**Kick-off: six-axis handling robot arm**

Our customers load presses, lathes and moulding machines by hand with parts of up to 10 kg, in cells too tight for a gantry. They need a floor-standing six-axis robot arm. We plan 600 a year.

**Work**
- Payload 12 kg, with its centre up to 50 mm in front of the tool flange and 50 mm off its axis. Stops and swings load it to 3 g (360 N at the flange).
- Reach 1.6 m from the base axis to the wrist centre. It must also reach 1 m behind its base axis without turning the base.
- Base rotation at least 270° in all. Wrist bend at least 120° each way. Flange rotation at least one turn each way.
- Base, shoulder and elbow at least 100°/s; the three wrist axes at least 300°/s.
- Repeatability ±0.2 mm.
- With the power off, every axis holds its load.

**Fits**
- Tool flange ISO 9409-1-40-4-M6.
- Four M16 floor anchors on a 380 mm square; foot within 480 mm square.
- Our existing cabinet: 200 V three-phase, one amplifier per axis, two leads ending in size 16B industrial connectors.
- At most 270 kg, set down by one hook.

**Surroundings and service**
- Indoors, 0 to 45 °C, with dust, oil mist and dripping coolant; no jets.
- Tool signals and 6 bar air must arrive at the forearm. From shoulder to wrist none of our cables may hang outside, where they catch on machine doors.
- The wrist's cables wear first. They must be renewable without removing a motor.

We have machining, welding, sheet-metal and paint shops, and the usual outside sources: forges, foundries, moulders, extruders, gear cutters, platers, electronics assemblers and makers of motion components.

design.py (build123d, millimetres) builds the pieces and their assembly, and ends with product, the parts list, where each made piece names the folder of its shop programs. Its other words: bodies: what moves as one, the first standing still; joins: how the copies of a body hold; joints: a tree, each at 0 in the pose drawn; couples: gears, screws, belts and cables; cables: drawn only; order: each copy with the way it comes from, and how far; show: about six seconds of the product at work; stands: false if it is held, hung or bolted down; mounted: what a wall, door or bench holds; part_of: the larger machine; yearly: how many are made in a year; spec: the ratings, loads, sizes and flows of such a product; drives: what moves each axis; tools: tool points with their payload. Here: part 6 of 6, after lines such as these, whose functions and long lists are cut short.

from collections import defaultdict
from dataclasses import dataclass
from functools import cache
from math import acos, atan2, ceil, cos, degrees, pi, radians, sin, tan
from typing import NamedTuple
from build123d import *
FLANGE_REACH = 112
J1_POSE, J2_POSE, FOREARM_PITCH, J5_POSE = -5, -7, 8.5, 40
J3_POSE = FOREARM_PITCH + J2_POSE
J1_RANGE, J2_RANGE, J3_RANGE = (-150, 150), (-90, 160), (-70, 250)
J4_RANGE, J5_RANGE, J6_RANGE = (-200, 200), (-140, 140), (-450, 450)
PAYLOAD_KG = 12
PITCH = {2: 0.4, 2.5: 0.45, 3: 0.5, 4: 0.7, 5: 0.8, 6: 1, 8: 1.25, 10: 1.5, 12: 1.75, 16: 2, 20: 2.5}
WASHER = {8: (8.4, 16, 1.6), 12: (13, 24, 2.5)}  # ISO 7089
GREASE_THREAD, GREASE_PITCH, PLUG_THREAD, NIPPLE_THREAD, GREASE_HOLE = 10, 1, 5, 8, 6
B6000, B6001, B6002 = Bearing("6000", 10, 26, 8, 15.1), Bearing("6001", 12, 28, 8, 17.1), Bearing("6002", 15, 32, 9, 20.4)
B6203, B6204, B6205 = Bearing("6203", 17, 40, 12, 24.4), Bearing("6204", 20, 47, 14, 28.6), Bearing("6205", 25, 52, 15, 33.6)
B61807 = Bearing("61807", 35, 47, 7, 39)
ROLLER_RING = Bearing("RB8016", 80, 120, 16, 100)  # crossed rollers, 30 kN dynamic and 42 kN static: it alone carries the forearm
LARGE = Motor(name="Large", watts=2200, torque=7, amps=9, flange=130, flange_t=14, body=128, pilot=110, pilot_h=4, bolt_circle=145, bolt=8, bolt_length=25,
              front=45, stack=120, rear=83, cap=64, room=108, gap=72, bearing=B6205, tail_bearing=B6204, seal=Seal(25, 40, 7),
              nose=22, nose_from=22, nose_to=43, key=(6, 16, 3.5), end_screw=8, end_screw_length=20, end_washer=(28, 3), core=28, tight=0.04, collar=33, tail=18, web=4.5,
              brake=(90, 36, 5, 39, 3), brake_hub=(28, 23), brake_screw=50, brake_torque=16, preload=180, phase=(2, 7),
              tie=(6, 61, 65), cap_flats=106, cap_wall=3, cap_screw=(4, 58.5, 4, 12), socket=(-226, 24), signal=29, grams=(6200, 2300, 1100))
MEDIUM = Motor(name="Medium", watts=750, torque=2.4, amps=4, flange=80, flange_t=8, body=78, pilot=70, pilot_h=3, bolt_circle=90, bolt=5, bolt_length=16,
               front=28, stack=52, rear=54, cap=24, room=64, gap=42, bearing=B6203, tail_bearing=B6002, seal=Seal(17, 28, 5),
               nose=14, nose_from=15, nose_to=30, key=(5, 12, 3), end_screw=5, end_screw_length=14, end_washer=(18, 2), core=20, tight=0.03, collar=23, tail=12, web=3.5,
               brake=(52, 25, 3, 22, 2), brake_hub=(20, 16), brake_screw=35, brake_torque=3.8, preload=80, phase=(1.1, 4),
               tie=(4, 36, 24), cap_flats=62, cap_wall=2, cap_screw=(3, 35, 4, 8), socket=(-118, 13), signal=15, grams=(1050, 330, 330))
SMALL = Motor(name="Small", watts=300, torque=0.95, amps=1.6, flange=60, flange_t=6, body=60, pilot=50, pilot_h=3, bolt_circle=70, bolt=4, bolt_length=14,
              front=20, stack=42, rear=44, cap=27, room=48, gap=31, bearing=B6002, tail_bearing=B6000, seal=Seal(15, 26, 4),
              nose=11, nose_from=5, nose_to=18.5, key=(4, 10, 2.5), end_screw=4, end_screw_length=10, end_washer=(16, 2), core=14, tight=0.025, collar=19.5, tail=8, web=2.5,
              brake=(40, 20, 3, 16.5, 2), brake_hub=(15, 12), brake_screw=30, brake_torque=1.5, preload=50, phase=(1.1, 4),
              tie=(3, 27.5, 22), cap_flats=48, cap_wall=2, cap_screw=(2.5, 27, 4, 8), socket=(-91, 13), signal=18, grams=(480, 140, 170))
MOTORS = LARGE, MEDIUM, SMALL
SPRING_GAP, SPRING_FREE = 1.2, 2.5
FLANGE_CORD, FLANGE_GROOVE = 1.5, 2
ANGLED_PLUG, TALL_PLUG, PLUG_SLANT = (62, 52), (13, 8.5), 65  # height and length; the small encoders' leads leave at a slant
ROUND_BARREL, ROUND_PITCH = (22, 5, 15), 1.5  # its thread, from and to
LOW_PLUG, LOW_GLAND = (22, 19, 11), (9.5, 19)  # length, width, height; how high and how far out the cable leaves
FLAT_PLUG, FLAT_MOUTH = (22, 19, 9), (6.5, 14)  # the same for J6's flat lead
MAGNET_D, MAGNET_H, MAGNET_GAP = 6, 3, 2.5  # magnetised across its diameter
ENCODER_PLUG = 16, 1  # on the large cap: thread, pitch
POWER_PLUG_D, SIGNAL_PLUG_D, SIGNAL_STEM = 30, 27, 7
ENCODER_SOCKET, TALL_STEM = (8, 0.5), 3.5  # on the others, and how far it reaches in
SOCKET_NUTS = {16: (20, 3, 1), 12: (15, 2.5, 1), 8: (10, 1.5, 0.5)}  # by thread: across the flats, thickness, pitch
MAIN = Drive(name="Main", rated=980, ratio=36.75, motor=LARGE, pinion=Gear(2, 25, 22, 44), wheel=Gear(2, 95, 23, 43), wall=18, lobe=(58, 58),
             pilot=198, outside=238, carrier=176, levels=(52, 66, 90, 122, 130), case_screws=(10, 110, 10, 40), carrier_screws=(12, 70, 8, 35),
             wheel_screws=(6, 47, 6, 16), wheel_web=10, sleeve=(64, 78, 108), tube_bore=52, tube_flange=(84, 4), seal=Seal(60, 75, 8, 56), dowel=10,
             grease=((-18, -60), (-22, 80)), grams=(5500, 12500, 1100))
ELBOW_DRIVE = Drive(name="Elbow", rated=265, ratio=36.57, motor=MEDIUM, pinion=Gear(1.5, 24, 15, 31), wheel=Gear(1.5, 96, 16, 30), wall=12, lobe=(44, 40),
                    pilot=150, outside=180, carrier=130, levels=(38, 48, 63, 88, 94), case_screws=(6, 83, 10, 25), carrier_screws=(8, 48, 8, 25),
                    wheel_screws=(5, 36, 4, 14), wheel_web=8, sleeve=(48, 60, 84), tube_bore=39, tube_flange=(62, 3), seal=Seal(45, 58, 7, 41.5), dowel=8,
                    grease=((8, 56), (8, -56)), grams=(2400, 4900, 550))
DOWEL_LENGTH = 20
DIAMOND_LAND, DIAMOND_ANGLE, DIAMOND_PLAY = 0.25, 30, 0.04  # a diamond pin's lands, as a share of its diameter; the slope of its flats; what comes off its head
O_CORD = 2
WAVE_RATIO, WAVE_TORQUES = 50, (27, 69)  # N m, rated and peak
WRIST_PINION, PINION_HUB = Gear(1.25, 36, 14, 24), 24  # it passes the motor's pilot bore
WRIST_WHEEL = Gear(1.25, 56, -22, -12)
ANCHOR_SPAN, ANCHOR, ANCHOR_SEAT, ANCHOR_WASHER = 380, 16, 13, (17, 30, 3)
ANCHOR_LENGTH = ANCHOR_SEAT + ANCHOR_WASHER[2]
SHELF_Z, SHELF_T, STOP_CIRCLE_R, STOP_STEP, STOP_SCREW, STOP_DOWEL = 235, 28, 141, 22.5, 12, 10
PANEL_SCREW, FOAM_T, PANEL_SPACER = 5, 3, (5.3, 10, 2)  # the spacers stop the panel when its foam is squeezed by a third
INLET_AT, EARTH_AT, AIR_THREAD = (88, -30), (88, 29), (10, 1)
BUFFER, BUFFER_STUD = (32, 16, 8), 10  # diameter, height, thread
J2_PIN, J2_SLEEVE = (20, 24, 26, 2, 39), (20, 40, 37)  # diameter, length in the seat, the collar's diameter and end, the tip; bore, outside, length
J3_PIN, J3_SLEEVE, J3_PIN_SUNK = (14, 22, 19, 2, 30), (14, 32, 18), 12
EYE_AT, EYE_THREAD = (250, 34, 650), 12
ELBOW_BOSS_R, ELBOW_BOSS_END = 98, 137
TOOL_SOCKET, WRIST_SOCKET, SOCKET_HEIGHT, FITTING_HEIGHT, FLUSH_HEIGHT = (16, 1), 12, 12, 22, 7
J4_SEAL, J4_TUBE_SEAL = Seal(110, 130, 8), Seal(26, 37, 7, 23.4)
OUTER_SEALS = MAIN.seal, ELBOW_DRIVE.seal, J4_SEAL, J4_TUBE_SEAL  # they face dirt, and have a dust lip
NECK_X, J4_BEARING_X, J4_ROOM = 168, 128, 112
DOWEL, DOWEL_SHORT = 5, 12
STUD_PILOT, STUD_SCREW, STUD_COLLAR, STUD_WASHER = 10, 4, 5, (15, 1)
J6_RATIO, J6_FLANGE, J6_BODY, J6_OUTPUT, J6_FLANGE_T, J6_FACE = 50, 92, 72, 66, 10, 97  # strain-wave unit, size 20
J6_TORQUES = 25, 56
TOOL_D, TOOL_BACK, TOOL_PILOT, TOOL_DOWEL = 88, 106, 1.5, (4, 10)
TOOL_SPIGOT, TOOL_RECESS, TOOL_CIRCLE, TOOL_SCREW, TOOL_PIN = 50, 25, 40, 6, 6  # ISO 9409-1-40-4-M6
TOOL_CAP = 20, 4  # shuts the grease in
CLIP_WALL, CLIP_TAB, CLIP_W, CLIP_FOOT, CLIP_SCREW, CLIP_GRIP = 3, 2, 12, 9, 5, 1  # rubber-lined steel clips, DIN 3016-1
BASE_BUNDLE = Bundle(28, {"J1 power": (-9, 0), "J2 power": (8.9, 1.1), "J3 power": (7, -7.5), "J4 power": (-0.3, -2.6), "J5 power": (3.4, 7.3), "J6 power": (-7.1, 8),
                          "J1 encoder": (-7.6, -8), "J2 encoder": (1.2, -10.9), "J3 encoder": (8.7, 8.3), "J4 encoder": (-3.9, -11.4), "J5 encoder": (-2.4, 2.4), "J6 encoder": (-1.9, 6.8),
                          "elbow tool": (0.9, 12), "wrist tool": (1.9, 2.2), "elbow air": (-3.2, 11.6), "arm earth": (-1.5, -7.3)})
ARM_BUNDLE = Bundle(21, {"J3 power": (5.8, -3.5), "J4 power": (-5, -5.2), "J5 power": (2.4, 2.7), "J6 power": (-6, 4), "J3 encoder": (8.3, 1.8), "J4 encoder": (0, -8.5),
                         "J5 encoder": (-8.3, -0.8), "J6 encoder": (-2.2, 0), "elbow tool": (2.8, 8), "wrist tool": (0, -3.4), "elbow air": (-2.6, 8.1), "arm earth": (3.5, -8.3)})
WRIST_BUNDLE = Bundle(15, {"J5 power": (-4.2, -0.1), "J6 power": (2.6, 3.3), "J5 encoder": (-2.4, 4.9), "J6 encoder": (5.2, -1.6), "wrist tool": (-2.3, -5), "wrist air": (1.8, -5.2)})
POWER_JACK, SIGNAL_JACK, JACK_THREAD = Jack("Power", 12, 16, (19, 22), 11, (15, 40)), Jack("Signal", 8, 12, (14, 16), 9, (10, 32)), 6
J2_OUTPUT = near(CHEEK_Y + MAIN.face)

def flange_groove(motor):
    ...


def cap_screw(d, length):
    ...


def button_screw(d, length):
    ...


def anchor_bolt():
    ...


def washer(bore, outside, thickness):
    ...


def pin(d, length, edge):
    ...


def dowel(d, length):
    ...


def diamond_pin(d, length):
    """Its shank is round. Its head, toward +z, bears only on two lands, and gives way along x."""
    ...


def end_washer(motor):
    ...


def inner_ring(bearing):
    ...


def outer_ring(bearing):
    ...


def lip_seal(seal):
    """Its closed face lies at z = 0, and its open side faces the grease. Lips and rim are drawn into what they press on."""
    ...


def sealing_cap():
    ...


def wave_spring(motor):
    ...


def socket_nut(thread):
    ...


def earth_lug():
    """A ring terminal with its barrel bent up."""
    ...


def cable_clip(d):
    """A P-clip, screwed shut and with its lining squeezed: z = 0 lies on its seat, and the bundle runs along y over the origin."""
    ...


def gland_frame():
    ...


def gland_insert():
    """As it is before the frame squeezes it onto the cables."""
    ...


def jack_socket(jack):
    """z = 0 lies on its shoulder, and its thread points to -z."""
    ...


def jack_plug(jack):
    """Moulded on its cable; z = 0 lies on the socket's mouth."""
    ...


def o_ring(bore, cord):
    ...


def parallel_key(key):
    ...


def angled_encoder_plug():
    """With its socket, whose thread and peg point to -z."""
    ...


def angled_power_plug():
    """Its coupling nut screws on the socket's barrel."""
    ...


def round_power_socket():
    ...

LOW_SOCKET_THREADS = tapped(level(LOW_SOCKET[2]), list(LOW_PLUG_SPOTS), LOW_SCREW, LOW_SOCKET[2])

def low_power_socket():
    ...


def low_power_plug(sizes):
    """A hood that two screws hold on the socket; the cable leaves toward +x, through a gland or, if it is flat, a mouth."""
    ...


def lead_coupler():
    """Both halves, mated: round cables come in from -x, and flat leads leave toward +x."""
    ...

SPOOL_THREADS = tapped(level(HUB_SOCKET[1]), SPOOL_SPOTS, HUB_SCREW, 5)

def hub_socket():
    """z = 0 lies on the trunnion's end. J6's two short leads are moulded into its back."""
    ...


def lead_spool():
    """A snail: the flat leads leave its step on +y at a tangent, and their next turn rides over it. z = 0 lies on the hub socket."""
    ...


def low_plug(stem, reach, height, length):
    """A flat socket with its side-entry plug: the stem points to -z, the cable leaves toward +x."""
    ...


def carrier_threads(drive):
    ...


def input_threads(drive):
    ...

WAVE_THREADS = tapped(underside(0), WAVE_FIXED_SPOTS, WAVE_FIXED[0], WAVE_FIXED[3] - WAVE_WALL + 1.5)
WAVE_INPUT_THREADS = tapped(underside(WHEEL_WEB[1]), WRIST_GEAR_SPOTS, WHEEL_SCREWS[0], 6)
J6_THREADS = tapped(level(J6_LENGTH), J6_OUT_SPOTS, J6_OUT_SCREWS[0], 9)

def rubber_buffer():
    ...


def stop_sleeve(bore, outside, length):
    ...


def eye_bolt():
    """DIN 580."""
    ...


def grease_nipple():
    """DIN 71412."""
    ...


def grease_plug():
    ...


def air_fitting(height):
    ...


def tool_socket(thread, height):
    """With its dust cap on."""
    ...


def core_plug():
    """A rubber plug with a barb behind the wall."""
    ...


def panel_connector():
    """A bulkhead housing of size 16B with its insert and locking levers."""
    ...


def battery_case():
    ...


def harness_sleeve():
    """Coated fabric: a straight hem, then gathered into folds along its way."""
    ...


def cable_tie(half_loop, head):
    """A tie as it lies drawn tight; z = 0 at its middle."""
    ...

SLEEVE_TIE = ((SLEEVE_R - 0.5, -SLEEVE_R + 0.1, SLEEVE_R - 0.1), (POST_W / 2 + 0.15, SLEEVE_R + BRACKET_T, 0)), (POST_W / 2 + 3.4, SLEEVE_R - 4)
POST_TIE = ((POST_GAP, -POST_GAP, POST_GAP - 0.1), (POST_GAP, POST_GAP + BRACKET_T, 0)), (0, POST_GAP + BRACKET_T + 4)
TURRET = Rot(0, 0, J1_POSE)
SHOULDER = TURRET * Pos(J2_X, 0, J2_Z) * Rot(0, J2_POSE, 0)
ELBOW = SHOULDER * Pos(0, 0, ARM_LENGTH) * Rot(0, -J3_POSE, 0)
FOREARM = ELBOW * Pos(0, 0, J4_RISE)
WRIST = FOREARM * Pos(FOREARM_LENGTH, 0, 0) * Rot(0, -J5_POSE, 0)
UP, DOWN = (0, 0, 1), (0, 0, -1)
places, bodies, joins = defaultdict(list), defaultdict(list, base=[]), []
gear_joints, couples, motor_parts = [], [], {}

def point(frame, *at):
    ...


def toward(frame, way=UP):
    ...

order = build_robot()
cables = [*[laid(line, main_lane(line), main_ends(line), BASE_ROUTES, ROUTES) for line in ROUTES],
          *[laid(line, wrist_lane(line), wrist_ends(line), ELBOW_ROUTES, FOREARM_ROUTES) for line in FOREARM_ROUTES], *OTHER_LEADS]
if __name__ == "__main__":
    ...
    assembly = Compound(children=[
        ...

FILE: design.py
        *[at * outer_ring(B6204) for at in places["Bearing 6204 outer"]],  # Bearing 6204 outer
        *[at * wave_spring(LARGE) for at in places["Large wave spring"]],  # Large wave spring
        places["Bearing 6203 inner"][0] * inner_ring(B6203),  # Bearing 6203 inner-1
        places["Bearing 6203 outer"][0] * outer_ring(B6203),  # Bearing 6203 outer-1
        *[at * inner_ring(B6002) for at in places["Bearing 6002 inner"]],  # Bearing 6002 inner
        *[at * outer_ring(B6002) for at in places["Bearing 6002 outer"]],  # Bearing 6002 outer
        places["Medium wave spring"][0] * wave_spring(MEDIUM),  # Medium wave spring-1
        places["Bearing RB8016 inner"][0] * inner_ring(ROLLER_RING),  # Bearing RB8016 inner-1
        places["Bearing RB8016 outer"][0] * outer_ring(ROLLER_RING),  # Bearing RB8016 outer-1
        *[at * inner_ring(B6001) for at in places["Bearing 6001 inner"]],  # Bearing 6001 inner
        *[at * outer_ring(B6001) for at in places["Bearing 6001 outer"]],  # Bearing 6001 outer
        *[at * inner_ring(B6000) for at in places["Bearing 6000 inner"]],  # Bearing 6000 inner
        *[at * outer_ring(B6000) for at in places["Bearing 6000 outer"]],  # Bearing 6000 outer
        *[at * wave_spring(SMALL) for at in places["Small wave spring"]],  # Small wave spring
        places["Bearing 61807 inner"][0] * inner_ring(B61807),  # Bearing 61807 inner-1
        places["Bearing 61807 outer"][0] * outer_ring(B61807),  # Bearing 61807 outer-1
        *[at * o_ring(MAIN.pilot, O_CORD) for at in places["O-ring 198x2"]],  # O-ring 198x2
        *[at * lip_seal(MAIN.seal) for at in places["Lip seal 60x75x8"]],  # Lip seal 60x75x8
        *[at * lip_seal(LARGE.seal) for at in places["Lip seal 25x40x7"]],  # Lip seal 25x40x7
        *[at * o_ring(flange_groove(LARGE).d, FLANGE_CORD) for at in places["O-ring 112x1.5"]],  # O-ring 112x1.5
        places["O-ring 150x2"][0] * o_ring(ELBOW_DRIVE.pilot, O_CORD),  # O-ring 150x2-1
        places["Lip seal 45x58x7"][0] * lip_seal(ELBOW_DRIVE.seal),  # Lip seal 45x58x7-1
        places["Lip seal 17x28x5"][0] * lip_seal(MEDIUM.seal),  # Lip seal 17x28x5-1
        places["O-ring 72x1.5"][0] * o_ring(flange_groove(MEDIUM).d, FLANGE_CORD),  # O-ring 72x1.5-1
        places["Lip seal 110x130x8"][0] * lip_seal(J4_SEAL),  # Lip seal 110x130x8-1
        *[at * lip_seal(SMALL.seal) for at in places["Lip seal 15x26x4"]],  # Lip seal 15x26x4
        *[at * o_ring(flange_groove(SMALL).d, FLANGE_CORD) for at in places["O-ring 52x1.5"]],  # O-ring 52x1.5
        places["Lip seal 26x37x7"][0] * lip_seal(J4_TUBE_SEAL),  # Lip seal 26x37x7-1
        *[at * earth_lug() for at in places["Earth lug"]],  # Earth lug
        *[at * pin(MAGNET_D, MAGNET_H, 0.2) for at in places["Encoder magnet"]],  # Encoder magnet
        *[at * angled_encoder_plug() for at in places["Angled encoder plug"]],  # Angled encoder plug
        *[at * round_power_socket() for at in places["Round power socket"]],  # Round power socket
        *[at * angled_power_plug() for at in places["Angled power plug"]],  # Angled power plug
        *[at * stop_sleeve(*J2_SLEEVE) for at in places["Stop sleeve"]],  # Stop sleeve
        places["Elbow stop sleeve"][0] * stop_sleeve(*J3_SLEEVE),  # Elbow stop sleeve-1
        *[at * rubber_buffer() for at in places["Buffer"]],  # Buffer
        places["Eye bolt"][0] * eye_bolt(),  # Eye bolt-1
        *[at * grease_nipple() for at in places["Grease nipple"]],  # Grease nipple
        *[at * grease_plug() for at in places["Grease plug"]],  # Grease plug
        places["Core plug"][0] * core_plug(),  # Core plug-1
        places["Cable clip 27"][0] * cable_clip(BASE_BUNDLE.d),  # Cable clip 27-1
        *[at * cable_clip(ARM_BUNDLE.d) for at in places["Cable clip 20"]],  # Cable clip 20
        *[at * cable_clip(WRIST_BUNDLE.d) for at in places["Cable clip 14"]],  # Cable clip 14
        places["Gland frame"][0] * gland_frame(),  # Gland frame-1
        places["Gland insert"][0] * gland_insert(),  # Gland insert-1
        *[at * jack_socket(POWER_JACK) for at in places["Power coupler socket"]],  # Power coupler socket
        *[at * jack_socket(SIGNAL_JACK) for at in places["Signal coupler socket"]],  # Signal coupler socket
        *[at * jack_plug(POWER_JACK) for at in places["Power coupler plug"]],  # Power coupler plug
        *[at * jack_plug(SIGNAL_JACK) for at in places["Signal coupler plug"]],  # Signal coupler plug
        *[at * low_plug(ENCODER_SOCKET[0], TALL_STEM, *TALL_PLUG) for at in places["Low encoder plug"]],  # Low encoder plug
        *[at * low_power_socket() for at in places["Low power socket"]],  # Low power socket
        *[at * low_power_plug(LOW_PLUG) for at in places["Low power plug"]],  # Low power plug
        places["Flat power plug"][0] * low_power_plug(FLAT_PLUG),  # Flat power plug-1
        places["Lead coupler"][0] * lead_coupler(),  # Lead coupler-1
        places["Hub socket"][0] * hub_socket(),  # Hub socket-1
        places["Lead spool"][0] * lead_spool(),  # Lead spool-1
        places["Elbow tool socket"][0] * tool_socket(TOOL_SOCKET[0], SOCKET_HEIGHT),  # Elbow tool socket-1
        *[at * air_fitting(FITTING_HEIGHT) for at in places["Black air fitting"]],  # Black air fitting
        places["Red air fitting"][0] * air_fitting(FITTING_HEIGHT),  # Red air fitting-1
        places["Sealing cap"][0] * sealing_cap(),  # Sealing cap-1
        places["Wrist tool socket"][0] * tool_socket(WRIST_SOCKET, FLUSH_HEIGHT),  # Wrist tool socket-1
        places["Wrist air fitting"][0] * air_fitting(FLUSH_HEIGHT),  # Wrist air fitting-1
        places["Harness sleeve"][0] * harness_sleeve(),  # Harness sleeve-1
        places["Post tie"][0] * cable_tie(*POST_TIE),  # Post tie-1
        places["Sleeve tie"][0] * cable_tie(*SLEEVE_TIE),  # Sleeve tie-1
        places["Battery case"][0] * battery_case(),  # Battery case-1
        places["Power connector"][0] * panel_connector(),  # Power connector-1
        places["Signal connector"][0] * panel_connector(),  # Signal connector-1
        *[at * washer(*PANEL_SPACER) for at in places["Panel spacer"]],  # Panel spacer
        *[at * washer(*ANCHOR_WASHER) for at in places["Anchor washer"]],  # Anchor washer
        *[at * anchor_bolt() for at in places["Anchor bolt"]],  # Anchor bolt
        places["Dowel 10x20"][0] * dowel(STOP_DOWEL, DOWEL_LENGTH),  # Dowel 10x20-1
        *[at * parallel_key(LARGE.key) for at in places["Key 6x6x16"]],  # Key 6x6x16
        *[at * socket_nut(ENCODER_PLUG[0]) for at in places["Socket nut M16"]],  # Socket nut M16
        *[at * end_washer(LARGE) for at in places["End washer 28"]],  # End washer 28
        *[at * washer(*WASHER[12]) for at in places["Washer M12"]],  # Washer M12
        *[at * diamond_pin(MAIN.dowel, DOWEL_LENGTH) for at in places["Diamond pin 10x20"]],  # Diamond pin 10x20
        places["Diamond pin 8x20"][0] * diamond_pin(ELBOW_DRIVE.dowel, DOWEL_LENGTH),  # Diamond pin 8x20-1
        *[at * washer(*WASHER[8]) for at in places["Washer M8"]],  # Washer M8
        places["Key 5x5x12"][0] * parallel_key(MEDIUM.key),  # Key 5x5x12-1
        *[at * socket_nut(ENCODER_SOCKET[0]) for at in places["Socket nut M8"]],  # Socket nut M8
        *[at * socket_nut(SIGNAL_JACK.mount) for at in places["Socket nut M12"]],  # Socket nut M12
        places["End washer 18"][0] * end_washer(MEDIUM),  # End washer 18-1
        *[at * parallel_key(SMALL.key) for at in places["Key 4x4x10"]],  # Key 4x4x10
        *[at * end_washer(SMALL) for at in places["End washer 16"]],  # End washer 16
        *[at * washer(STUD_SCREW + 0.3, *STUD_WASHER) for at in places["End washer 15"]],  # End washer 15
        places["Diamond pin 4x10"][0] * diamond_pin(*TOOL_DOWEL),  # Diamond pin 4x10-1
        *[at * diamond_pin(DOWEL, DOWEL_SHORT) for at in places["Diamond pin 5x12"]],  # Diamond pin 5x12
        *[at * dowel(5, 12) for at in places["Dowel 5x12"]],  # Dowel 5x12
        *[at * cap_screw(2, 6) for at in places["Screw M2x6"]],  # Screw M2x6
        *[at * cap_screw(2, 8) for at in places["Screw M2x8"]],  # Screw M2x8
        *[at * cap_screw(2.5, 8) for at in places["Screw M2.5x8"]],  # Screw M2.5x8
        *[at * cap_screw(3, 8) for at in places["Screw M3x8"]],  # Screw M3x8
        *[at * cap_screw(3, 30) for at in places["Screw M3x30"]],  # Screw M3x30
        *[at * cap_screw(3, 35) for at in places["Screw M3x35"]],  # Screw M3x35
        *[at * cap_screw(3, 70) for at in places["Screw M3x70"]],  # Screw M3x70
        *[at * cap_screw(4, 8) for at in places["Screw M4x8"]],  # Screw M4x8
        *[at * cap_screw(4, 10) for at in places["Screw M4x10"]],  # Screw M4x10
        *[at * cap_screw(4, 12) for at in places["Screw M4x12"]],  # Screw M4x12
        *[at * cap_screw(4, 14) for at in places["Screw M4x14"]],  # Screw M4x14
        *[at * cap_screw(4, 25) for at in places["Screw M4x25"]],  # Screw M4x25
        *[at * cap_screw(4, 40) for at in places["Screw M4x40"]],  # Screw M4x40
        *[at * cap_screw(4, 90) for at in places["Screw M4x90"]],  # Screw M4x90
        places["Screw M5x6"][0] * cap_screw(5, 6),  # Screw M5x6-1
        *[at * cap_screw(5, 8) for at in places["Screw M5x8"]],  # Screw M5x8
        *[at * cap_screw(5, 10) for at in places["Screw M5x10"]],  # Screw M5x10
        *[at * cap_screw(5, 12) for at in places["Screw M5x12"]],  # Screw M5x12
        *[at * cap_screw(5, 14) for at in places["Screw M5x14"]],  # Screw M5x14
        *[at * cap_screw(5, 16) for at in places["Screw M5x16"]],  # Screw M5x16
        *[at * cap_screw(5, 18) for at in places["Screw M5x18"]],  # Screw M5x18
        *[at * cap_screw(5, 20) for at in places["Screw M5x20"]],  # Screw M5x20
        *[at * cap_screw(5, 25) for at in places["Screw M5x25"]],  # Screw M5x25
        *[at * cap_screw(5, 50) for at in places["Screw M5x50"]],  # Screw M5x50
        *[at * cap_screw(6, 12) for at in places["Screw M6x12"]],  # Screw M6x12
        *[at * cap_screw(6, 14) for at in places["Screw M6x14"]],  # Screw M6x14
        *[at * cap_screw(6, 16) for at in places["Screw M6x16"]],  # Screw M6x16
        *[at * cap_screw(6, 25) for at in places["Screw M6x25"]],  # Screw M6x25
        *[at * cap_screw(6, 150) for at in places["Screw M6x150"]],  # Screw M6x150
        *[at * cap_screw(8, 20) for at in places["Screw M8x20"]],  # Screw M8x20
        *[at * cap_screw(8, 25) for at in places["Screw M8x25"]],  # Screw M8x25
        *[at * cap_screw(10, 40) for at in places["Screw M10x40"]],  # Screw M10x40
        *[at * cap_screw(12, 35) for at in places["Screw M12x35"]],  # Screw M12x35
        *[at * button_screw(3, 6) for at in places["Button screw M3x6"]],  # Button screw M3x6
        *[at * button_screw(3, 8) for at in places["Button screw M3x8"]],  # Button screw M3x8
        *[at * button_screw(4, 10) for at in places["Button screw M4x10"]],  # Button screw M4x10
        *[at * button_screw(4, 25) for at in places["Button screw M4x25"]],  # Button screw M4x25
        *[at * button_screw(5, 10) for at in places["Button screw M5x10"]],  # Button screw M5x10
    ])


# ================================================================ product
YELLOW, BLACK, RED = "#eebb22 paint", "#1c1c1e paint", "#e0343c plastic"
# the foundry brings the aluminium castings to T6 before they are machined; that is no step of their routes here
ALUMINIUM, CAST_ALUMINIUM, GEAR_STEEL = "aluminium 6061-T6", "aluminium A356", "case-hardening steel 16MnCr5"
MADE = {
    ("cast iron", YELLOW): ["Pedestal"],
    ("ductile iron", YELLOW): ["Turret"],
    ("cast steel", YELLOW): ["Stop block"],
    ("structural steel S355", "blackened steel"): ["Shoulder stop pin", "Elbow stop pin"],
    (CAST_ALUMINIUM, YELLOW): ["Upper arm", "Elbow housing", "Elbow cover", "Forearm collar", "Forearm", "Wrist housing"],
    (ALUMINIUM, YELLOW): ["Side cover", "Cable arm"],
    (ALUMINIUM, BLACK): [f"{motor.name} {end} shield" for motor in MOTORS for end in ("front", "rear")],
    (ALUMINIUM, "#303034 paint"): ["Wrist head"],
    (ALUMINIUM, "black anodised aluminium"): ["Nose ring"],
    (ALUMINIUM, "aluminium"): ["Motor plate", *[f"{motor.name} encoder mount" for motor in MOTORS]],
    ("steel C45", "steel"): [*[f"{motor.name} motor shaft" for motor in MOTORS], "Idler stud"],
    ("acetal (POM)", "white plastic"): ["Elbow tube liner"],
    ("brass C360", "brass"): ["Magnet holder"],
    ("steel C45", "blackened steel"): ["Spindle", "Spindle hub"],
    ("steel C45", "nickel"): ["Tool flange", "Main cable tube", "Elbow cable tube", "Forearm cable tube"],
    (GEAR_STEEL, "steel"): ["Main pinion", "Elbow pinion", "Wrist pinion", "Main centre gear", "Elbow centre gear", "Wrist gear", "Idler gear"],
    ("PBT-GF30 V0", RED): [f"{motor.name} encoder cap" for motor in MOTORS],
    ("PC-ABS V0", "#eebb22 plastic"): ["Wrist tail"],
    ("FR4", "green"): ["Encoder board"],
    ("mild steel S235", YELLOW): ["Connector panel"],
    ("mild steel S235", BLACK): ["Harness post", "Harness guard", "Harness stay", "Coupler stay"],
    ("galvanised steel DX51D", "zinc steel"): ["Floor plate"],
    ("aluminium 5052-H32", YELLOW): ["Hub lid", "Head lid", "Window lid", "Cable arm lid", "Plug lid", "Neck lid"],
    ("aluminium 5052-H32", BLACK): ["Black plate"],
    ("aluminium 5052-H32", "aluminium"): ["Data plate"],
    ("rubber NBR", "black rubber"): ["Side gasket", "Cable arm gasket", "Plug lid gasket", "Neck lid gasket", "Window lid gasket", "Tail gasket", *[f"{motor.name} cap gasket" for motor in MOTORS]],
    ("foam", "black foam"): ["Panel gasket"],
}


def bought(name, grams, finish="steel", material="steel", threads=()):
    return {"bought": name, "finish": finish, "material": material, "grams": grams, **({"threads": list(threads)} if threads else {})}


def stud(d, length, pitch=0):
    return [{"male": True, "d": d, "pitch": pitch or PITCH[d], "from": [0, 0, 0], "to": [0, 0, -length]}]


def barrel_thread(male):
    d, start, end = ROUND_BARREL
    return [{"male": male, "d": d, "pitch": ROUND_PITCH, "from": [0, 0, start], "to": [0, 0, end]}]


def nuts(holes):
    frame = holes.plane.location
    return [{"male": False, "d": holes.d, "pitch": holes.lead, "from": point(frame, *spot, 0), "to": point(frame, *spot, -holes.depth)} for spot in holes.spots]


def standard_parts():
    """Screws, pins, keys, seals and bearings, by the sizes in their names."""
    parts = {}
    for name in places:
        kind, _, size = name.rpartition(" ")
        if kind in ("Screw", "Button screw", "Washer", "Dowel", "O-ring"):
            parts[name] = {"bought": {"Screw": "ISO4762 ", "Button screw": "ISO7380 ", "Washer": "ISO7089 ", "Dowel": "ISO2338 ", "O-ring": "ORING "}[kind] + size}
        elif kind == "Diamond pin":
            parts[name] = {"bought": f"diamond locating pin {size}, hardened and ground, shank p6, head {DIAMOND_PLAY} under", "finish": "steel", "material": "steel"}
        elif kind == "Key":
            parts[name] = {"bought": f"parallel key DIN 6885 A {size}", "finish": "steel", "material": "steel"}
        elif kind == "Lip seal":
            form = "AS" if size in ["{}x{}x{}".format(*sizes[:3]) for sizes in OUTER_SEALS] else "A"
            parts[name] = {"bought": f"radial shaft seal DIN 3760 {form} {size} NBR", "finish": "black rubber", "material": "rubber NBR"}
        elif kind == "End washer":
            parts[name] = {"bought": f"hardened shaft end washer, {size} mm across", "finish": "blackened steel", "material": "steel"}
        elif kind.startswith("Bearing"):
            special = {B61807.name: (f"thin-section ball bearing {B61807.name}-2RS", 15), ROLLER_RING.name: ("crossed-roller bearing {}, {} x {} x {}, preloaded".format(*ROLLER_RING), 350)}
            parts[name] = bought(*special[kind.split()[1]]) if kind.split()[1] in special else {"bought": kind.upper()}
    return parts


def motor_units(motor):
    brake = f"spring-applied brake 24 V DC, {motor.brake_torque} N m"
    kit = f"frameless servo motor 200 V {motor.watts} W, {motor.torque} N m at 3000 rpm, 4500 rpm at most"
    return {f"{motor.name} stator": {**bought(kit, motor.grams[0], BLACK), "inside": "copper"}, f"{motor.name} rotor": bought(kit, motor.grams[1]),
            f"{motor.name} brake": bought(brake, round(0.9 * motor.grams[2]), "zinc steel"), f"{motor.name} brake disc": bought(brake, round(0.05 * motor.grams[2]), "blackened steel"),
            f"{motor.name} brake hub": bought(f"square hub for a {motor.brake_torque} N m brake, bore {motor.tail} with flat", round(0.05 * motor.grams[2]), "blackened steel"),
            f"{motor.name} wave spring": bought(f"wave spring washer for bearing {motor.tail_bearing.name}, {SPRING_FREE} high when free, {motor.preload} N at {SPRING_GAP}", 2, material="spring steel")}


def inner_thread(d, pitch, start, end):
    return [{"male": False, "d": d, "pitch": pitch, "from": [0, 0, start], "to": [0, 0, end]}]


def socket_nuts():
    return {f"Socket nut M{d}": {"bought": f"panel nut M{d}x{pitch}", "finish": "nickel", "material": "brass", "threads": inner_thread(d, pitch, 0, thickness)}
            for d, (_, thickness, pitch) in SOCKET_NUTS.items()}


def jack_parts(jack, poles, grams):
    kind, mouth = f"M{jack.thread}x1, {poles}, IP67, moulded on its cable", inner_thread(jack.thread, 1, -jack.nose, JACK_THREAD + 1 - jack.nose)
    return {f"{jack.name} coupler socket": bought(f"keyed panel socket {kind}", grams, "nickel", "brass", stud(jack.mount, jack.nose, SOCKET_NUTS[jack.mount][2]) + mouth),
            f"{jack.name} coupler plug": bought(f"keyed straight plug {kind}", grams, "black plastic", "brass", stud(jack.thread, JACK_THREAD, 1))}


def reducer_units(drive):
    name = f"hollow cycloidal reducer with main bearings and output seal, open to the gear room's grease, {drive.rated} N m, {drive.ratio}:1"
    return {f"{drive.name} reducer {part}": bought(name, grams, threads=threads)
            for part, grams, threads in zip(("case", "carrier", "input"), drive.grams, ((), nuts(carrier_threads(drive)), nuts(input_threads(drive))))}


WAVE_NAME = f"flat hollow strain wave reducer with crossed-roller bearing, size 25, {WAVE_TORQUES[0]} N m, {WAVE_RATIO}:1"
J4_NAME = f"flat hollow strain wave reducer without output bearing, size 25, {WAVE_TORQUES[0]} N m, {WAVE_RATIO}:1"
J6_NAME = f"strain wave reducer with crossed-roller bearing, size 20, {J6_TORQUES[0]} N m, {J6_RATIO}:1"
GLAND_NAME = f"split multi-cable gland with flange, gasket and a slit rubber insert for {len(BASE_BUNDLE.lanes)} cables, IP65, with strain relief"
PLUG_GREY, POWER_POLES = "#3a3c3e paint", "5 poles and earth"
FITTING_THREAD = stud(AIR_THREAD[0], 7, AIR_THREAD[1])
pieces = {
    **{name: {"folder": name.lower().replace(" ", "_"), "material": material, "finish": finish} for (material, finish), names in MADE.items() for name in names},
    **standard_parts(), **motor_units(LARGE), **motor_units(MEDIUM), **motor_units(SMALL), **reducer_units(MAIN), **reducer_units(ELBOW_DRIVE), **socket_nuts(),
    "Wave unit body": bought(WAVE_NAME, 320, threads=nuts(WAVE_THREADS)), "Wave unit output": bought(WAVE_NAME, 750), "Wave unit input": bought(WAVE_NAME, 230, threads=nuts(WAVE_INPUT_THREADS)),
    "J4 unit body": bought(J4_NAME, 320, threads=nuts(WAVE_THREADS)), "J4 unit output": bought(J4_NAME, 750), "J4 unit input": bought(J4_NAME, 230, threads=nuts(WAVE_INPUT_THREADS)),
    "J6 unit body": bought(J6_NAME, 450), "J6 unit output": bought(J6_NAME, 400, threads=nuts(J6_THREADS)), "J6 unit input": bought(J6_NAME, 130),
    "Encoder magnet": {"bought": f"MAGNET {MAGNET_D}x{MAGNET_H}"},
    "Round power socket": bought(f"keyed round motor socket with square flange and gasket, {POWER_POLES}, 500 V 30 A, IP67", 60, PLUG_GREY, "aluminium", barrel_thread(True)),
    "Angled power plug": bought(f"keyed angled motor plug with coupling nut, {POWER_POLES}, 500 V 30 A, IP67", 130, PLUG_GREY, "aluminium", barrel_thread(False)),
    "Angled encoder plug": bought("keyed round signal socket with O-ring, locating peg and angled plug, 10 poles, IP67", 130, PLUG_GREY, "aluminium", stud(ENCODER_PLUG[0], SIGNAL_STEM, ENCODER_PLUG[1])),
    "Low power socket": bought(f"keyed flanged motor socket with gasket, {POWER_POLES}, 250 V 10 A, IP67", 12, PLUG_GREY, "zinc", nuts(LOW_SOCKET_THREADS)),
    "Low power plug": bought(f"keyed side-entry motor plug with gland for 6 to 8 mm cable, {POWER_POLES}, 250 V 10 A, IP67", 18, PLUG_GREY, "zinc"),
    "Flat power plug": bought(f"keyed side-entry motor plug for flat cable, {POWER_POLES}, 250 V 10 A, IP67", 14, PLUG_GREY, "zinc"),
    "Low encoder plug": bought("keyed low-profile signal socket with O-ring and side-entry plug, 5 poles, IP67", 4, "black plastic", "PA6", stud(ENCODER_SOCKET[0], TALL_STEM, ENCODER_SOCKET[1])),
    "Lead coupler": bought("keyed latching coupler with strain reliefs, round to flat cable, 6 poles 250 V 5 A and 6 signal poles", 20, "black plastic", "PA6"),
    "Hub socket": bought("keyed flanged socket, 6 poles 250 V 5 A and 6 signal poles, moulded on a flat power lead and a round encoder lead", 8, "black plastic", "PA6", nuts(SPOOL_THREADS)),
    "Lead spool": bought("rotor plug of a flat-cable clock spring, keyed, 6 poles 250 V 5 A and 6 signal poles, moulded on its leads", 8, "black plastic", "PA6"),
    "Gland frame": bought(GLAND_NAME, 45, "black plastic", "PA6"), "Gland insert": bought(GLAND_NAME, 18, "black rubber", "rubber NBR"),
    **jack_parts(POWER_JACK, f"{POWER_POLES}, 630 V 8 A", 25), **jack_parts(SIGNAL_JACK, "8 poles, 30 V 1.5 A", 10),
    "Buffer": bought("rubber buffer 32 x 16 with stud M8", 30, "black rubber", "rubber NR", stud(BUFFER[2], BUFFER_STUD)),
    "Stop sleeve": bought("rubber bush {} x {} x {}, 90 Shore A".format(*J2_SLEEVE), 42, "black rubber", "rubber NBR"),
    "Elbow stop sleeve": bought("rubber bush {} x {} x {}, 90 Shore A".format(*J3_SLEEVE), 14, "black rubber", "rubber NBR"),
    "Sealing cap": bought("rubber sealing plug for a {} mm bore, {} high, NBR".format(*TOOL_CAP), 3, "black rubber", "rubber NBR"),
    "Earth lug": bought("ring terminal M5 for 2.5 mm2, bent 90 degrees", 2, "tin", "copper"),
    **{bundle.clip: bought(f"rubber-lined P-clip DIN 3016-1, {bundle.d - CLIP_GRIP} x {CLIP_W}", round(0.6 * bundle.d), "black rubber") for bundle in (BASE_BUNDLE, ARM_BUNDLE, WRIST_BUNDLE)},
    "Panel spacer": bought("spacer ring {} x {} x {}".format(*PANEL_SPACER), 1, "zinc steel"),
    "Eye bolt": bought("eye bolt DIN 580 M12", 180, "zinc steel", threads=stud(EYE_THREAD, 20)),

    "Grease nipple": bought("grease nipple DIN 71412 A M10x1", 8, "zinc steel", threads=stud(GREASE_THREAD, NIPPLE_THREAD, GREASE_PITCH)),
    "Grease plug": bought("screw plug DIN 908 M10x1, short", 6, "blackened steel", threads=stud(GREASE_THREAD, PLUG_THREAD, GREASE_PITCH)),
    "Core plug": bought("rubber blanking plug 22", 5, "black rubber", "rubber EPDM"),
    "Elbow tool socket": bought("tool signal socket M16x1, 12 poles, with dust cap", 25, "#4f8fe0 plastic", "PA6", stud(TOOL_SOCKET[0], 8, TOOL_SOCKET[1])),
    "Wrist tool socket": bought("tool signal socket M12x1, 8 poles, with dust cap", 12, "black plastic", "PA6", stud(WRIST_SOCKET, 8, 1)),
    "Black air fitting": bought("bulkhead push-in air fitting M10x1 for 4 mm hose, black", 15, "black plastic", "brass", FITTING_THREAD),
    "Red air fitting": bought("bulkhead push-in air fitting M10x1 for 4 mm hose, red", 15, "#c8402c plastic", "brass", FITTING_THREAD),
    "Wrist air fitting": bought("short bulkhead push-in air fitting M10x1 for 4 mm hose", 8, "black plastic", "brass", FITTING_THREAD),
    "Harness sleeve": bought("wrap-round cable sleeve 64 mm, coated fabric", 150, "#8d8a90 fabric", "fabric"),
    **{f"{place} tie": bought("cable tie 4.8 x 300", 2, "white plastic", "PA6") for place in ("Sleeve", "Post")},
    "Power connector": bought("heavy-duty connector size 16B, bulkhead housing with keyed modules, 9 poles 40 A, 24 poles 10 A and earth, 250 V", 330, "grey paint", "aluminium"),
    "Signal connector": bought("heavy-duty connector size 16B, bulkhead housing with keyed insert, 72 poles 10 A", 330, "grey paint", "aluminium"),
    "Battery case": bought("panel battery case with three alkaline C cells, 4.5 V, and a 0.5 A resettable fuse, for the encoders", 290, "black plastic", "PA6"),
    "Anchor washer": {"bought": f"ISO7089 M{ANCHOR}"},
    "Anchor bolt": {"bought": f"anchor bolt M{ANCHOR} with hexagon head", "finish": "zinc steel", "material": "steel", "threads": stud(ANCHOR, ANCHOR_LENGTH), "hosted": True},
}

# name, the links on both sides, frame, axis in it, range and pose
AXES = (("J1", "base", "turret", TURRET, UP, J1_RANGE, J1_POSE), ("J2", "turret", "upper arm", SHOULDER * Pos(0, J2_OUTPUT.origin.Y, 0), (0, 1, 0), J2_RANGE, J2_POSE),
        ("J3", "upper arm", "elbow", ELBOW * Pos(0, ELBOW_BOSS_END, 0), (0, -1, 0), J3_RANGE, J3_POSE), ("J4", "elbow", "forearm", FOREARM * Pos(J4_BEARING_X, 0, 0), (1, 0, 0), J4_RANGE, 0),
        ("J5", "forearm", "wrist", WRIST, (0, -1, 0), J5_RANGE, J5_POSE), ("J6", "wrist", "flange", WRIST * Pos(J6_FACE, 0, 0), (1, 0, 0), J6_RANGE, 0))
# motor, total ratio, efficiency, what the reducer bears, rated and at its peak (N m), top speed (degrees a second)
MAIN_GEARING, WRIST_RATIO = (LARGE, MAIN.total, 0.8, MAIN.rated, 2.5 * MAIN.rated, 125), WAVE_RATIO * WRIST_WHEEL.teeth / WRIST_PINION.teeth
GEARING = {"J1": MAIN_GEARING, "J2": MAIN_GEARING, "J3": (MEDIUM, ELBOW_DRIVE.total, 0.75, ELBOW_DRIVE.rated, 2.5 * ELBOW_DRIVE.rated, 120),
           "J4": (SMALL, WRIST_RATIO, 0.7, *WAVE_TORQUES, 330), "J5": (SMALL, WRIST_RATIO, 0.66, *WAVE_TORQUES, 330), "J6": (SMALL, J6_RATIO, 0.7, *J6_TORQUES, 450)}
ELBOW_INLET, PANEL_INLET = places["Black air fitting"]
AIR_WAYS = (PANEL_INLET, *places["Red air fitting"]), (ELBOW_INLET, *places["Wrist air fitting"])


def drive_entry(axis, motor, ratio, efficiency, rated, peak, speed):
    """The peak is what the amplifier's current limit gives: three times the motor's rated current, or less where that would overload the reducer."""
    per_amp = motor.torque / motor.amps * ratio * efficiency
    limit = min(3 * motor.amps, int(10 * peak / per_amp) / 10)
    return {"joint": axis, "by": motor_parts[axis]["by"], "rated": int(min(motor.amps * per_amp, rated)), "peak": round(limit * per_amp), "speed": speed, "brake": True}


product = {
    "name": "Six-axis handling robot",
    "yearly": 600,
    "pieces": pieces,
    "bodies": dict(bodies),
    "joins": joins,
    # the ranges are the controller's; J1, J2 and J3 meet their stops 3 degrees beyond, and the controller also keeps the wrist off turret and floor.
    # After a flat battery each joint is set to its two dots, which tells the motor's turn, and the encoder's own angle does the rest; after a motor is changed, the fixture on the foot is used
    "joints": [{"name": name, "type": "hinge", "on": on, "moves": moves, "at": point(frame), "axis": toward(frame, axis), "range": [end - pose for end in ends]}
               for name, on, moves, frame, axis, ends, pose in AXES] + gear_joints,
    "couples": couples,
    "drives": [drive_entry(axis, *gearing) for axis, gearing in GEARING.items()],
    "tools": [{"on": "Tool flange-1", "at": point(WRIST, FLANGE_REACH, 0, 0), "payload_kg": PAYLOAD_KG}],
    "cables": cables,
    # the harnesses are drawn in after the links are joined and before the lids go on; only their clips, gland, ties and plugs have steps
    "order": order,
    "stands": False,
    "mounted": ["Pedestal-1"],
    "part_of": "robot cell",
    "show": [{"move": {"J1": -70, "J2": 45, "J3": -15, "J5": -75, "J6": 90}, "seconds": 1.4}, {"move": {"J2": 20, "J3": -5, "J5": -100}, "seconds": 0.7},
             {"move": {"J1": 85, "J4": 90, "J5": -40, "J6": -200}, "seconds": 1.7}, {"move": {"J2": 55, "J3": 0, "J4": 0, "J5": -85}, "seconds": 1},
             {"move": {"J1": 0, "J2": 0, "J3": 0, "J5": 0, "J6": 0}, "seconds": 1.4}],
    "spec": {"grams": 230000, "volts": 200, "mates": [["Tool flange-1", f"PCD {TOOL_CIRCLE}"], ["Pedestal-1", f"holes {ANCHOR_SPAN}"]],
             "flows": [{"of": "air", "bar": 6, "in": point(inlet, 0, 0, 2), "out": point(outlet, 0, 0, 2), "bore": 2.5} for inlet, outlet in AIR_WAYS],
             "loads": [{"on": "Tool flange-1", "newtons": 30 * PAYLOAD_KG, "way": [0, 0, -1]}]},  # the payload at 3 g
}
